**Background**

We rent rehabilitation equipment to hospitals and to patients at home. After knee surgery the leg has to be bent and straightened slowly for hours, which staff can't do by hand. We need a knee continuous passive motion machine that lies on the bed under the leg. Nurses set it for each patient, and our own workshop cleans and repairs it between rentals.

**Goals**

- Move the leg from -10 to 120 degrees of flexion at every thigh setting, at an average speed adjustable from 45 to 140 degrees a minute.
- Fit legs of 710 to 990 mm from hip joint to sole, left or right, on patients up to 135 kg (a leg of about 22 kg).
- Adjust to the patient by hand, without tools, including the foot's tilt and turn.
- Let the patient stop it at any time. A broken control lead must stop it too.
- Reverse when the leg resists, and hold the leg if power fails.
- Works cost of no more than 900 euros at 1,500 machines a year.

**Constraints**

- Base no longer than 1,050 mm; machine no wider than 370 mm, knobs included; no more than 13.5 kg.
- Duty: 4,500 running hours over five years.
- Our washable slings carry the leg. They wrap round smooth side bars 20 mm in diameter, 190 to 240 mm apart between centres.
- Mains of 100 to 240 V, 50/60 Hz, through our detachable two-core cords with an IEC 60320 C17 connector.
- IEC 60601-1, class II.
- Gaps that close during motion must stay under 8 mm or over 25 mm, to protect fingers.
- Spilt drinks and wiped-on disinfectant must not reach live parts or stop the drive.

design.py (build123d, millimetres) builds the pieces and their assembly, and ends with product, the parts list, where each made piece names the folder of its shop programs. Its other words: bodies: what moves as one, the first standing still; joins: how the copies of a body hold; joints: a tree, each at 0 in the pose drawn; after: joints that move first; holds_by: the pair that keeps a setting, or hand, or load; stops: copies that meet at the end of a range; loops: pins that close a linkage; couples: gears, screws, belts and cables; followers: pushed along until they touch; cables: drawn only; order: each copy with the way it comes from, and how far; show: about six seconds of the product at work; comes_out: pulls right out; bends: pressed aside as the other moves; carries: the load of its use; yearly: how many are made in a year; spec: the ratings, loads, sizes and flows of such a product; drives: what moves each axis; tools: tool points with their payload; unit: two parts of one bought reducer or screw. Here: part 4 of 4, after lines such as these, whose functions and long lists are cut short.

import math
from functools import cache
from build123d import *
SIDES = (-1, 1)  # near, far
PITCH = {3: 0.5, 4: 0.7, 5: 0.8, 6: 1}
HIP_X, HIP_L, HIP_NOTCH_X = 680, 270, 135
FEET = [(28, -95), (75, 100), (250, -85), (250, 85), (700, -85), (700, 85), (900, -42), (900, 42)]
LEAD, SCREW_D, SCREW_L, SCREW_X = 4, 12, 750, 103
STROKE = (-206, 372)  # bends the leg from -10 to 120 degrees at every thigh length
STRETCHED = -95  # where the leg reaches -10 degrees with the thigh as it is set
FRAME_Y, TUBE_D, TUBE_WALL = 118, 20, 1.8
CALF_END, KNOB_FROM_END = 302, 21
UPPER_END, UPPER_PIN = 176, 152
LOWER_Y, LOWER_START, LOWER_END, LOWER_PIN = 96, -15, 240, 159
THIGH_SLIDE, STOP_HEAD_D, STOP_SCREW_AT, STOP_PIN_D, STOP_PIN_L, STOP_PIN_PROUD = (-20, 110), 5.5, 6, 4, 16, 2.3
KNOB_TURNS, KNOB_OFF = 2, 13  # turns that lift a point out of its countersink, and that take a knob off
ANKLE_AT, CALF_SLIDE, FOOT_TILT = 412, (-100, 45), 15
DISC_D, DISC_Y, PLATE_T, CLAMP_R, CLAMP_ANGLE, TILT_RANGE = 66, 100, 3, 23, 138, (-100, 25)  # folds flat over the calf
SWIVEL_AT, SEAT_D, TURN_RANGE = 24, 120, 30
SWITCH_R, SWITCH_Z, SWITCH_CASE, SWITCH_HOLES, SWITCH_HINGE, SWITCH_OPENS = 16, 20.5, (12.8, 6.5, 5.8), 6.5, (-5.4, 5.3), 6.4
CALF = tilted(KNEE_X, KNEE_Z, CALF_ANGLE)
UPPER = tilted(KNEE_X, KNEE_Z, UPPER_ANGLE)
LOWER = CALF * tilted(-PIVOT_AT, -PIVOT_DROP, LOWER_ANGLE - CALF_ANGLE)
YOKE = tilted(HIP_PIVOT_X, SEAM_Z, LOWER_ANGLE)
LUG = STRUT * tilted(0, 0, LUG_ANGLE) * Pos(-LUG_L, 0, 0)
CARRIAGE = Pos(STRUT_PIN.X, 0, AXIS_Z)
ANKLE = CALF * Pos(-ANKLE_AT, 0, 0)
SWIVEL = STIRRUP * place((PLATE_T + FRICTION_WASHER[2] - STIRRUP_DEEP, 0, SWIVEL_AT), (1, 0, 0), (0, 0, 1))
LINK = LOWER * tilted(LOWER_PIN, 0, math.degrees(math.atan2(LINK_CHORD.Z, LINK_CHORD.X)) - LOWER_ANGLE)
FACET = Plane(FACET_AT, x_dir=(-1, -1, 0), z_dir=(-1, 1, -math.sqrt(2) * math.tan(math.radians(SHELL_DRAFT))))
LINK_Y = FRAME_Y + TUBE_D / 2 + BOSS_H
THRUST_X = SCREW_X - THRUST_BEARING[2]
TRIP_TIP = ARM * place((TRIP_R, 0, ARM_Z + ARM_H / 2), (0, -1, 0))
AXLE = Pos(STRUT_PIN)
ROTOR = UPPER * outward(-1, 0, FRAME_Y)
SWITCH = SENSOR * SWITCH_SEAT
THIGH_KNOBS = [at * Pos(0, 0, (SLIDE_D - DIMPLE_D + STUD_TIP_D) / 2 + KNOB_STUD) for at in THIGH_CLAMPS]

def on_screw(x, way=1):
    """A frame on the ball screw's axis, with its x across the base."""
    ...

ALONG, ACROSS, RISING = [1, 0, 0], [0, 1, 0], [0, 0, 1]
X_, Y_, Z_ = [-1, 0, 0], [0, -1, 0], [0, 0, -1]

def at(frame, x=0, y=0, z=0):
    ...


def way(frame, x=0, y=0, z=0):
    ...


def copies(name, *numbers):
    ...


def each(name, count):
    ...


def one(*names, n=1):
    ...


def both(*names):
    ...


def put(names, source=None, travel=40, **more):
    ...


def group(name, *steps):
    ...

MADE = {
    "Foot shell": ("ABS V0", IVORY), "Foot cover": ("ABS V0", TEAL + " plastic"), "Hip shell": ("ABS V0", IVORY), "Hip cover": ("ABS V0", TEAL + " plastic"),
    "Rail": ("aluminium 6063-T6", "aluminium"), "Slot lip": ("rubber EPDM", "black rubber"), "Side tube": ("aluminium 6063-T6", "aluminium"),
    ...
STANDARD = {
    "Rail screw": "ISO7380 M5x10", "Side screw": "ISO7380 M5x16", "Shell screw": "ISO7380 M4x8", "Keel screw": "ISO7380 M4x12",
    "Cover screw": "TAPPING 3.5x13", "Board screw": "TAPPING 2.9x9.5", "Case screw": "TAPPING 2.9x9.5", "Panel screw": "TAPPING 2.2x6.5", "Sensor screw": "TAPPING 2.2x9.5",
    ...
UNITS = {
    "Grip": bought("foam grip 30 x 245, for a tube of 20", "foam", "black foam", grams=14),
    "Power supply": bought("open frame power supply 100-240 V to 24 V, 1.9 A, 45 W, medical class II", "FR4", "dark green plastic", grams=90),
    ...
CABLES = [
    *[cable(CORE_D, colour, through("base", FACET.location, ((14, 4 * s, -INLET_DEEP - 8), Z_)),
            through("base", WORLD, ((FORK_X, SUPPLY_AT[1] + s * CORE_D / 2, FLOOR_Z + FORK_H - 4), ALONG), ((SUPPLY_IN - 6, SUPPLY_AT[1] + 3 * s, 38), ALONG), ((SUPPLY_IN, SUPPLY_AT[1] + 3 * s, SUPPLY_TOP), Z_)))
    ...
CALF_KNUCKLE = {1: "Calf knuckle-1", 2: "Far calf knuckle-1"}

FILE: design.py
CALF_SIDE = lambda n: [CALF_KNUCKLE[n]] + one("Calf tube", "Hanger", "Boss", "Stop boss", "Calf stop screw", "Strut lug", "Liner", "Slide knob", "Knob stud", "Knee bush", "Pivot screw",
                                              "Axle washer", "Axle screw", n=n)
THIGH_TUBE = {1: "Near thigh tube-1", 2: "Far thigh tube-1"}
LOWER_SIDE = lambda n: ([THIGH_TUBE[n]] + one("Pivot sleeve", "Link stud", "Tube plug", "Link screw", "Link washer", n=n) + copies("Pivot bush", 2 * n - 1, 2 * n)
                        + one("Boss", "Liner", n=n + 2))
UPPER_SIDE = lambda n: one("Upper thigh tube", "Thigh knuckle", "Knee pin", "Cross pin", "Knee cap", n=n) + one("Tube plug", "Link screw", "Link washer", n=n + 2) + one("Boss", n=n + 4)
RIVET_NUTS = lambda n: copies("Rivet nut", *range(4 * n - 3, 4 * n + 1))
LINK_SIDE = lambda n: one("Curved link", n=n) + copies("Link bush", n, n + 2)


def side_joins(n):
    """Seams (TIG) and seats of the leg frame on the near side, 1, or the far side, 2."""
    pair = lambda a, b, how, i=0, j=0: [f"{a}-{n + i}", f"{b}-{n + j}", how]
    return [
        [f"Strut lug-{n}", "Strut-1", "weld"], [f"Calf tube-{n}", "Strut-1", "weld"], [f"Axle bush-{n}", "Carriage sleeve-1", "press"],
        [CALF_KNUCKLE[n], f"Calf tube-{n}", "weld"], *[pair(name, "Calf tube", "weld") for name in ("Hanger", "Boss", "Stop boss")],
        pair("Liner", "Calf tube", "press"),
        *[[name, THIGH_TUBE[n], "weld"] for name in one("Pivot sleeve", "Link stud", n=n) + one("Boss", n=n + 2)],
        *[[name, THIGH_TUBE[n], "press"] for name in one("Liner", n=n + 2) + one("Tube plug", n=n)],
        [f"Knee bush-{n}", CALF_KNUCKLE[n], "press"], pair("Cross pin", "Knee pin", "press"), *[pair(name, "Thigh knuckle", "press") for name in ("Cross pin", "Knee cap")],
        pair("Thigh knuckle", "Upper thigh tube", "weld"), pair("Boss", "Upper thigh tube", "weld", 4), pair("Tube plug", "Upper thigh tube", "press", 2),
        pair("Pivot bush", "Pivot sleeve", "press", n - 1), pair("Pivot bush", "Pivot sleeve", "press", n), pair("Link bush", "Curved link", "press"), pair("Link bush", "Curved link", "press", 2),
        pair("Ankle boss", "Slide rod", "weld"), pair("Ankle disc", "Ankle boss", "weld"), pair("Rod plug", "Slide rod", "press"),
        pair("Grip", "Side tube", "press"), [f"Slot lip-{n}", "Rail-1", "glue"], [f"Cable bush-{n}", "Side tube-1", "press"],
        *[[name, f"Side tube-{n}", "crimp"] for name in RIVET_NUTS(n)],
    ]

def side_groups(n):
    """The welded halves of the thigh, a link and a slide rod, each with what is pressed into it."""
    out, inside = [0, SIDES[n - 1], 0], [0, -SIDES[n - 1], 0]
    name = lambda piece, more=0: f"{piece}-{n + more}"
    return [
        group(f"lower thigh {n}", put(THIGH_TUBE[n]), put(name("Pivot sleeve"), inside), put([name("Link stud"), name("Boss", 2)], out),
              put(name("Liner", 2), way(LOWER, 1), 90), put(name("Tube plug"), way(LOWER, -1)),
              put(name("Pivot bush", n - 1), out), put(name("Pivot bush", n), inside)),
        group(f"upper thigh {n}", put(name("Upper thigh tube")), put(name("Thigh knuckle"), way(UPPER, -1)), put(name("Boss", 4), out), put(name("Tube plug", 2), way(UPPER, 1))),
        group(f"link {n}", put(name("Curved link")), put([name("Link bush"), name("Link bush", 2)], inside)),
        group(f"rod {n}", put(name("Slide rod")), put(name("Ankle boss"), inside), put(name("Ankle disc"), inside), put(name("Rod plug"), way(CALF, -1))),
    ]


def sides(*names, more=0, inwards=False, travel=40):
    """One step for each side, from outside or from between the sides."""
    return [put([f"{name}-{n + more}" if name[0] != "@" else f"{name} {n}" for name in names], [0, s * (-1 if inwards else 1), 0], travel) for n, s in zip((1, 2), SIDES)]


ORDER = [
    group("neck", put("Blade-1"), put("Saddle-1", Z_), put("Carriage sleeve-1", Y_), *sides("Axle bush")),
    group("spindle", put(one("Ball screw", "Ball nut")), put(copies("Nut washer", 1, 2), ALONG), put("Carriage-1", ALONG, 545), put("Carriage magnet-1", ALONG),
          put(copies("Nut washer", 3, 4), X_), put(each("Nut screw", 2), X_), *sides("Shoe"),
          put("@neck", RISING), put(each("Saddle screw", 4), RISING)),
    group("thrust block", put("Drive block-1"), put("Thrust gauge-1", X_), put(one("Thrust bearing outer ring", "Thrust bearing inner ring"), ALONG), put("Bore circlip-1", ALONG), put(each("Buffer", 2), ALONG)),
    group("end block", put("End block-1"), put(each("Hip buffer", 2), X_), put("Flexion switch-1", ALONG), put("Flexion switch nut-1", ALONG)),
    group("motor", put("Motor bracket-1"), put(each("Motor grommet", 4), X_), put(one("Gearmotor", "Motor shaft"), X_), put(each("Grommet sleeve", 4), ALONG), put(each("Motor screw", 4), ALONG)),
    *[group(f"handle {n}", put(f"Side tube-{n}"), put(f"Grip-{n}", ALONG, 420), put(RIVET_NUTS(n), Z_)) for n in (1, 2)],
    group("chassis", put("Rail-1"), put("@spindle", X_, 765), *[put(lip, RISING) for lip in each("Slot lip", 2)], put("@thrust block", X_), put(copies("Block screw", 1, 2, 3, 4), X_),
          put("Spacer ring-1", X_), put("Bearing nut-1", X_), put("@end block", ALONG), put(copies("Block screw", 5, 6, 7, 8), ALONG),
          put(one("End bearing outer ring", "End bearing inner ring"), ALONG), put("Shaft circlip-1", ALONG),
          put("Coupling-1", X_), put("@motor", X_, 60), put(each("Bracket screw", 2), ACROSS), put(each("Set screw", 2), RISING),
          put(one("Foot tie", "Hip tie"), Z_), put(each("Rail screw", 6), Z_), put("@handle 1", RISING), put("@handle 2", RISING), put(each("Side screw", 8), Z_),
          put("Cable bush-1", X_), put("Cable bush-2", ALONG)),
    *side_groups(1), *side_groups(2),
    group("calf frame", put("Strut-1"), put(each("Strut lug", 2), way(LUG, -1)), put(each("Calf tube", 2), way(CALF, z=1)), put(list(CALF_KNUCKLE.values()), way(CALF, 1)),
          put(each("Hanger", 2), way(CALF, z=-1)), put(each("Boss", 2), way(CALF, z=1)), put(each("Stop boss", 2), way(CALF, z=-1)), put(each("Liner", 2), way(CALF, -1), 90),
          *sides("Knee bush", inwards=True)),
    group("thigh frame", put("Hip yoke-1"), put("Stop pin-1", way(YOKE, z=1)), put("@lower thigh 1", way(LOWER, -1), 240), put("@lower thigh 2", way(LOWER, -1), 240),
          put(each("Thigh stop screw", 2), way(LOWER, z=-1)), *sides("Thigh knob", "Thigh stud")),
    group("sole", put("Sole seat-1"), put("Swivel nut-1", way(SWIVEL, z=-1)), put("Sole plate-1", way(SWIVEL, z=1)), put(each("Sole screw", 2), way(SWIVEL, z=1)),
          *[put(name, way(SWIVEL, z=-1)) for name in one("Turn stop", "Sole nut", "Friction washer")]),
    group("foot support", put("Stirrup-1"), put("@sole", way(SWIVEL, z=1)), put("Sole washer-1", way(SWIVEL, z=-1)), put(one("Clamp knob", "Knob bush", n=3), way(SWIVEL, z=-1)),
          *sides("@rod"), *sides("Ankle washer", inwards=True), *sides("Ankle screw", inwards=True), *sides("Clamp screw", inwards=True, travel=50), *sides("Clamp spacer"), *sides("Clamp knob", "Knob bush")),
    group("rotor", put("Sensor rotor-1"), put("Magnet-1", Y_), put("Trip screw-1", way(ROTOR * TRIP_TIP, z=1))),
    group("hand top", put("Hand control top-1"), put("Window-1", RISING), put("Key film-1", RISING), put(one("Key mat", "Display"), Z_), put("Key board-1", Z_), put(each("Panel screw", 8), Z_)),
    put(one("Foot shell", "Hip shell")), put(each("Rubber foot", 8), Z_), put("Mains inlet-1", way(FACET.location, z=1)),
    put(one("Power supply", "Main board"), RISING, 60), put(each("Board screw", 8), RISING),
    put("@chassis", RISING, 80), put(each("Shell screw", 5) + ["Keel screw-1"], Z_), put(each("Hip bearing", 2), RISING), put(each("Bearing sleeve", 4), RISING), put(one("Hand socket", "Knee socket"), RISING),
    put("@thigh frame", RISING), put(each("Hip bearing cap", 2), RISING), put(each("Bearing washer", 4), RISING), put(each("Bearing screw", 4), RISING),
    put("Foot cover-1", RISING, 60), put("Hip cover-1", path=[[0, 0, 42], [-280, 0, 0]]), put(each("Cover screw", 10), Z_, 60),
    put("Socket nut-1", ALONG), put("Hand plug-1", ALONG), put("Knee socket nut-1", X_), put("Knee plug-1", X_),
    put("@calf frame", RISING, 80), put("Strut axle-1", Y_, 60), *sides("Axle washer"), *sides("Axle screw"), *sides("Pivot screw", inwards=True),
    *sides("@upper thigh", inwards=True), *sides("Knee pin"), put(each("Cross pin", 2), way(UPPER, z=1)), *sides("Knee cap", inwards=True),
    *sides("@link"), *sides("Link washer"), *sides("Link washer", more=2), *sides("Link screw"), *sides("Link screw", more=2),
    put("@foot support", way(CALF, -1), 180), put(each("Calf stop screw", 2), way(CALF, z=-1)), *[put(one("Slide knob", "Knob stud", n=n), way(CALF, z=1)) for n in (1, 2)],
    put("Sensor base-1", Y_), put(each("Sensor sleeve", 2), Y_), put(each("Sensor mount screw", 2), Y_), put(one("Limit switch", "Switch lever"), Y_), put(each("Switch screw", 2), Y_),
    put("@rotor", Y_), put("Sensor board-1", Y_), put(each("Sensor board screw", 2), Y_),
    put("Cord guard-1", Y_), put("Sensor cover-1", Y_), put(each("Sensor screw", 3), Y_),
    put("Hand control bottom-1", RISING), put("Hand cord guard-1", RISING), put("@hand top", RISING), put(each("Case screw", 4), Z_),
]

KNOBS_OUT = {f"{side} thigh knob": 360 * KNOB_TURNS for side in ("near", "far")}
KNOBS_IN = dict.fromkeys(KNOBS_OUT, 0)

product = {
    "name": "Knee continuous passive motion machine",
    "yearly": 1500,
    "pieces": {
        **{name: {"folder": name.lower().replace(" ", "_"), "material": material, "finish": finish} for name, (material, finish) in MADE.items()},
        **{name: {"bought": size, **({"finish": "stainless steel"} if size.startswith("ISO7380") else {})} for name, size in STANDARD.items()},
        **UNITS,
    },
    "bodies": {
        "base": ["Rail-1"],
        "screw": one("Ball screw", "Thrust bearing inner ring", "End bearing inner ring", "Spacer ring", "Bearing nut", "Shaft circlip", "Coupling", "Motor shaft") + each("Set screw", 2),
        "carriage": one("Carriage", "Carriage magnet", "Ball nut", "Saddle", "Blade", "Carriage sleeve") + both("Shoe", "Axle bush", "Nut screw") + each("Nut washer", 4) + each("Saddle screw", 4),
        "calf": (one("Strut", "Strut axle", "Sensor base", "Sensor cover", "Sensor board", "Limit switch", "Cord guard") + each("Sensor screw", 3)
                 + both("Sensor sleeve", "Sensor mount screw", "Sensor board screw", "Switch screw") + CALF_SIDE(1) + CALF_SIDE(2)),
        "switch lever": ["Switch lever-1"],
        "lower thigh": LOWER_SIDE(1) + LOWER_SIDE(2),
        "near thigh knob": one("Thigh knob", "Thigh stud"),
        "far thigh knob": one("Thigh knob", "Thigh stud", n=2),
        "yoke": one("Hip yoke", "Stop pin") + both("Thigh stop screw"),
        "near upper thigh": UPPER_SIDE(1) + one("Sensor rotor", "Magnet", "Trip screw"),
        "far upper thigh": UPPER_SIDE(2),
        "near link": LINK_SIDE(1),
        "far link": LINK_SIDE(2),
        "slide rods": both("Slide rod", "Rod plug", "Ankle boss", "Ankle disc", "Ankle washer", "Ankle screw"),
        "stirrup": ["Stirrup-1"] + both("Clamp screw", "Clamp spacer", "Clamp knob", "Knob bush"),
        "sole": one("Sole seat", "Sole plate", "Turn stop", "Sole nut", "Swivel nut", "Friction washer", "Sole washer") + one("Clamp knob", "Knob bush", n=3) + both("Sole screw"),
    },
    "joins": [
        *side_joins(1), *side_joins(2),
        ["Blade-1", "Saddle-1", "weld"], ["Carriage sleeve-1", "Blade-1", "weld"], ["Stop pin-1", "Hip yoke-1", "press"],
        ["Sensor rotor-1", "Knee pin-1", "press"], ["Magnet-1", "Sensor rotor-1", "glue"], ["Swivel nut-1", "Sole seat-1", "press"],
        ["Thrust gauge-1", "Drive block-1", "glue"], ["Carriage magnet-1", "Carriage-1", "glue"],
        ["Mains inlet-1", "Foot shell-1", "snap"], ["Key film-1", "Hand control top-1", "glue"],
        *[[f"Rubber foot-{n + 1}", "Foot shell-1" if x < HIP_X else "Hip shell-1", "glue"] for n, (x, y) in enumerate(FEET)],
    ],
    "joints": [
        # The controller limits the knee's angle, so a shorter thigh uses less of the stroke's foot end; this range is the longest thigh's
        {"name": "carriage", "type": "slide", "on": "base", "moves": "carriage", "at": at(CARRIAGE), "axis": ALONG, "range": list(STROKE), "after": {"thigh length": THIGH_SLIDE[1]}},
        {"name": "screw", "type": "hinge", "on": "base", "moves": "screw", "at": at(on_screw(THRUST_X)), "axis": ALONG},
        {"name": "strut pivot", "type": "hinge", "on": "carriage", "moves": "calf", "at": at(AXLE), "axis": Y_},
        {"name": "thigh pivot", "type": "hinge", "on": "calf", "moves": "lower thigh", "at": at(LOWER), "axis": Y_},
        {"name": "thigh length", "type": "slide", "on": "lower thigh", "moves": "yoke", "at": at(LOWER, LOWER_END), "axis": way(LOWER, 1), "range": list(THIGH_SLIDE), "after": {"carriage": 0, **KNOBS_OUT},
         "holds_by": ["Thigh stud-1", "Hip yoke-1"]},
        *[{"name": name, "type": "screw", "on": "lower thigh", "moves": name, "at": at(knob), "axis": way(knob, z=1), "pitch": PITCH[6], "range": [0, 360 * KNOB_OFF], "comes_out": True}
          for name, knob in zip(KNOBS_OUT, THIGH_KNOBS)],
        {"name": "limit switch", "type": "hinge", "on": "calf", "moves": "switch lever", "at": at(SWITCH, *SWITCH_HINGE, SWITCH_CASE[2] / 2), "axis": way(SWITCH, z=-1), "range": [0, 11.5]},
        *[{"name": f"{side} knee", "type": "hinge", "on": "calf", "moves": f"{side} upper thigh", "at": at(CALF, y=s * FRAME_Y), "axis": ACROSS} for side, s in zip(("near", "far"), SIDES)],
        *[{"name": f"{side} link", "type": "hinge", "on": "lower thigh", "moves": f"{side} link", "at": at(LINK, y=s * LINK_Y), "axis": ACROSS} for side, s in zip(("near", "far"), SIDES)],
        {"name": "calf length", "type": "slide", "on": "calf", "moves": "slide rods", "at": at(CALF, -CALF_END), "axis": way(CALF, -1), "range": list(CALF_SLIDE), "holds_by": ["Knob stud-1", "Slide rod-1"]},
        {"name": "foot tilt", "type": "hinge", "on": "slide rods", "moves": "stirrup", "at": at(ANKLE), "axis": Y_, "range": list(TILT_RANGE), "holds_by": ["Clamp spacer-1", "Ankle disc-1"]},
        {"name": "foot turn", "type": "hinge", "on": "stirrup", "moves": "sole", "at": at(SWIVEL), "axis": way(SWIVEL, z=1), "range": [-TURN_RANGE, TURN_RANGE], "holds_by": ["Sole washer-1", "Stirrup-1"]},
    ],
    "loops": [
        {"between": ["base", "yoke"], "at": at(YOKE), "axis": ACROSS},
        *[{"between": [f"{side} upper thigh", f"{side} link"], "at": at(UPPER, UPPER_PIN, s * LINK_Y), "axis": ACROSS} for side, s in zip(("near", "far"), SIDES)],
    ],
    "couples": [{"follows": "screw", "drive": "carriage", "ratio": -360 / LEAD, "between": ["Ball screw-1", "Ball nut-1"], "unit": True}],
    "followers": [{"joint": "limit switch", "between": ["Switch lever-1", "Trip screw-1"], "toward": -1}],
    "stops": [
        *[{"joint": "thigh length", "at": end, "between": ["Thigh stop screw-1", THIGH_TUBE[1]]} for end in THIGH_SLIDE],
        *[{"joint": "calf length", "at": end, "between": ["Slide rod-1", "Calf stop screw-1"]} for end in CALF_SLIDE],
        *[{"joint": "foot tilt", "at": end, "between": ["Clamp screw-1", "Ankle disc-1"]} for end in TILT_RANGE],
        *[{"joint": "foot turn", "at": s * TURN_RANGE, "between": ["Turn stop-1", "Stirrup-1"]} for s in SIDES],
    ],
    "bends": [[lip, "Blade-1"] for lip in each("Slot lip", 2)],
    # 0.65 N m on a lead of 4 at 90 %; the peak is the bridge's limit. 13.3 mm/s without load, 10.7 at the rated thrust, 12 under a leg.
    # The worst case, the heaviest leg leaving -10 degrees on the longest thigh, takes 665 N for the leg and the frame, 185 for the shoes and 10 for the lips: 860 N.
    # The controller learns the thrust gauge's reading along the stroke, and reverses when it strays either way by an adjustable amount, about 120 N.
    "drives": [{"joint": "carriage", "by": ["Gearmotor-1", "Motor shaft-1"], "rated": 900, "peak": 1000, "speed": 12}],
    "tools": [{"on": "Calf tube-1", "at": at(CALF, -CALF_END / 2), "payload_kg": 22}],
    "cables": CABLES,
    "order": ORDER,
    "show": [
        {"move": {"carriage": STRETCHED, "thigh length": 0}, "seconds": 1},
        {"move": {"carriage": STROKE[1], "thigh length": 0}, "seconds": 2.5},
        {"move": {"carriage": 0, "thigh length": 0}, "seconds": 2},
        {"move": KNOBS_OUT, "seconds": 0.3},
        {"move": {"carriage": 0, "thigh length": THIGH_SLIDE[1], "calf length": CALF_SLIDE[1], "foot tilt": -20, "foot turn": 20}, "seconds": 0.8},
        {"move": KNOBS_IN, "seconds": 0.3},
        {"move": {"carriage": STROKE[0], "thigh length": THIGH_SLIDE[1]}, "seconds": 1},
        {"move": {"carriage": 0, "thigh length": THIGH_SLIDE[1]}, "seconds": 1},
        {"move": KNOBS_OUT, "seconds": 0.3},
        {"move": {"carriage": 0, "thigh length": 0, "calf length": 0, "foot tilt": 0, "foot turn": 0}, "seconds": 0.8},
        {"move": KNOBS_IN, "seconds": 0.3},
    ],
    "carries": [{"on": both("Calf tube"), "newtons": 220}],
    "spec": {"grams": 12000, "volts": 230, "watts": 20},
}
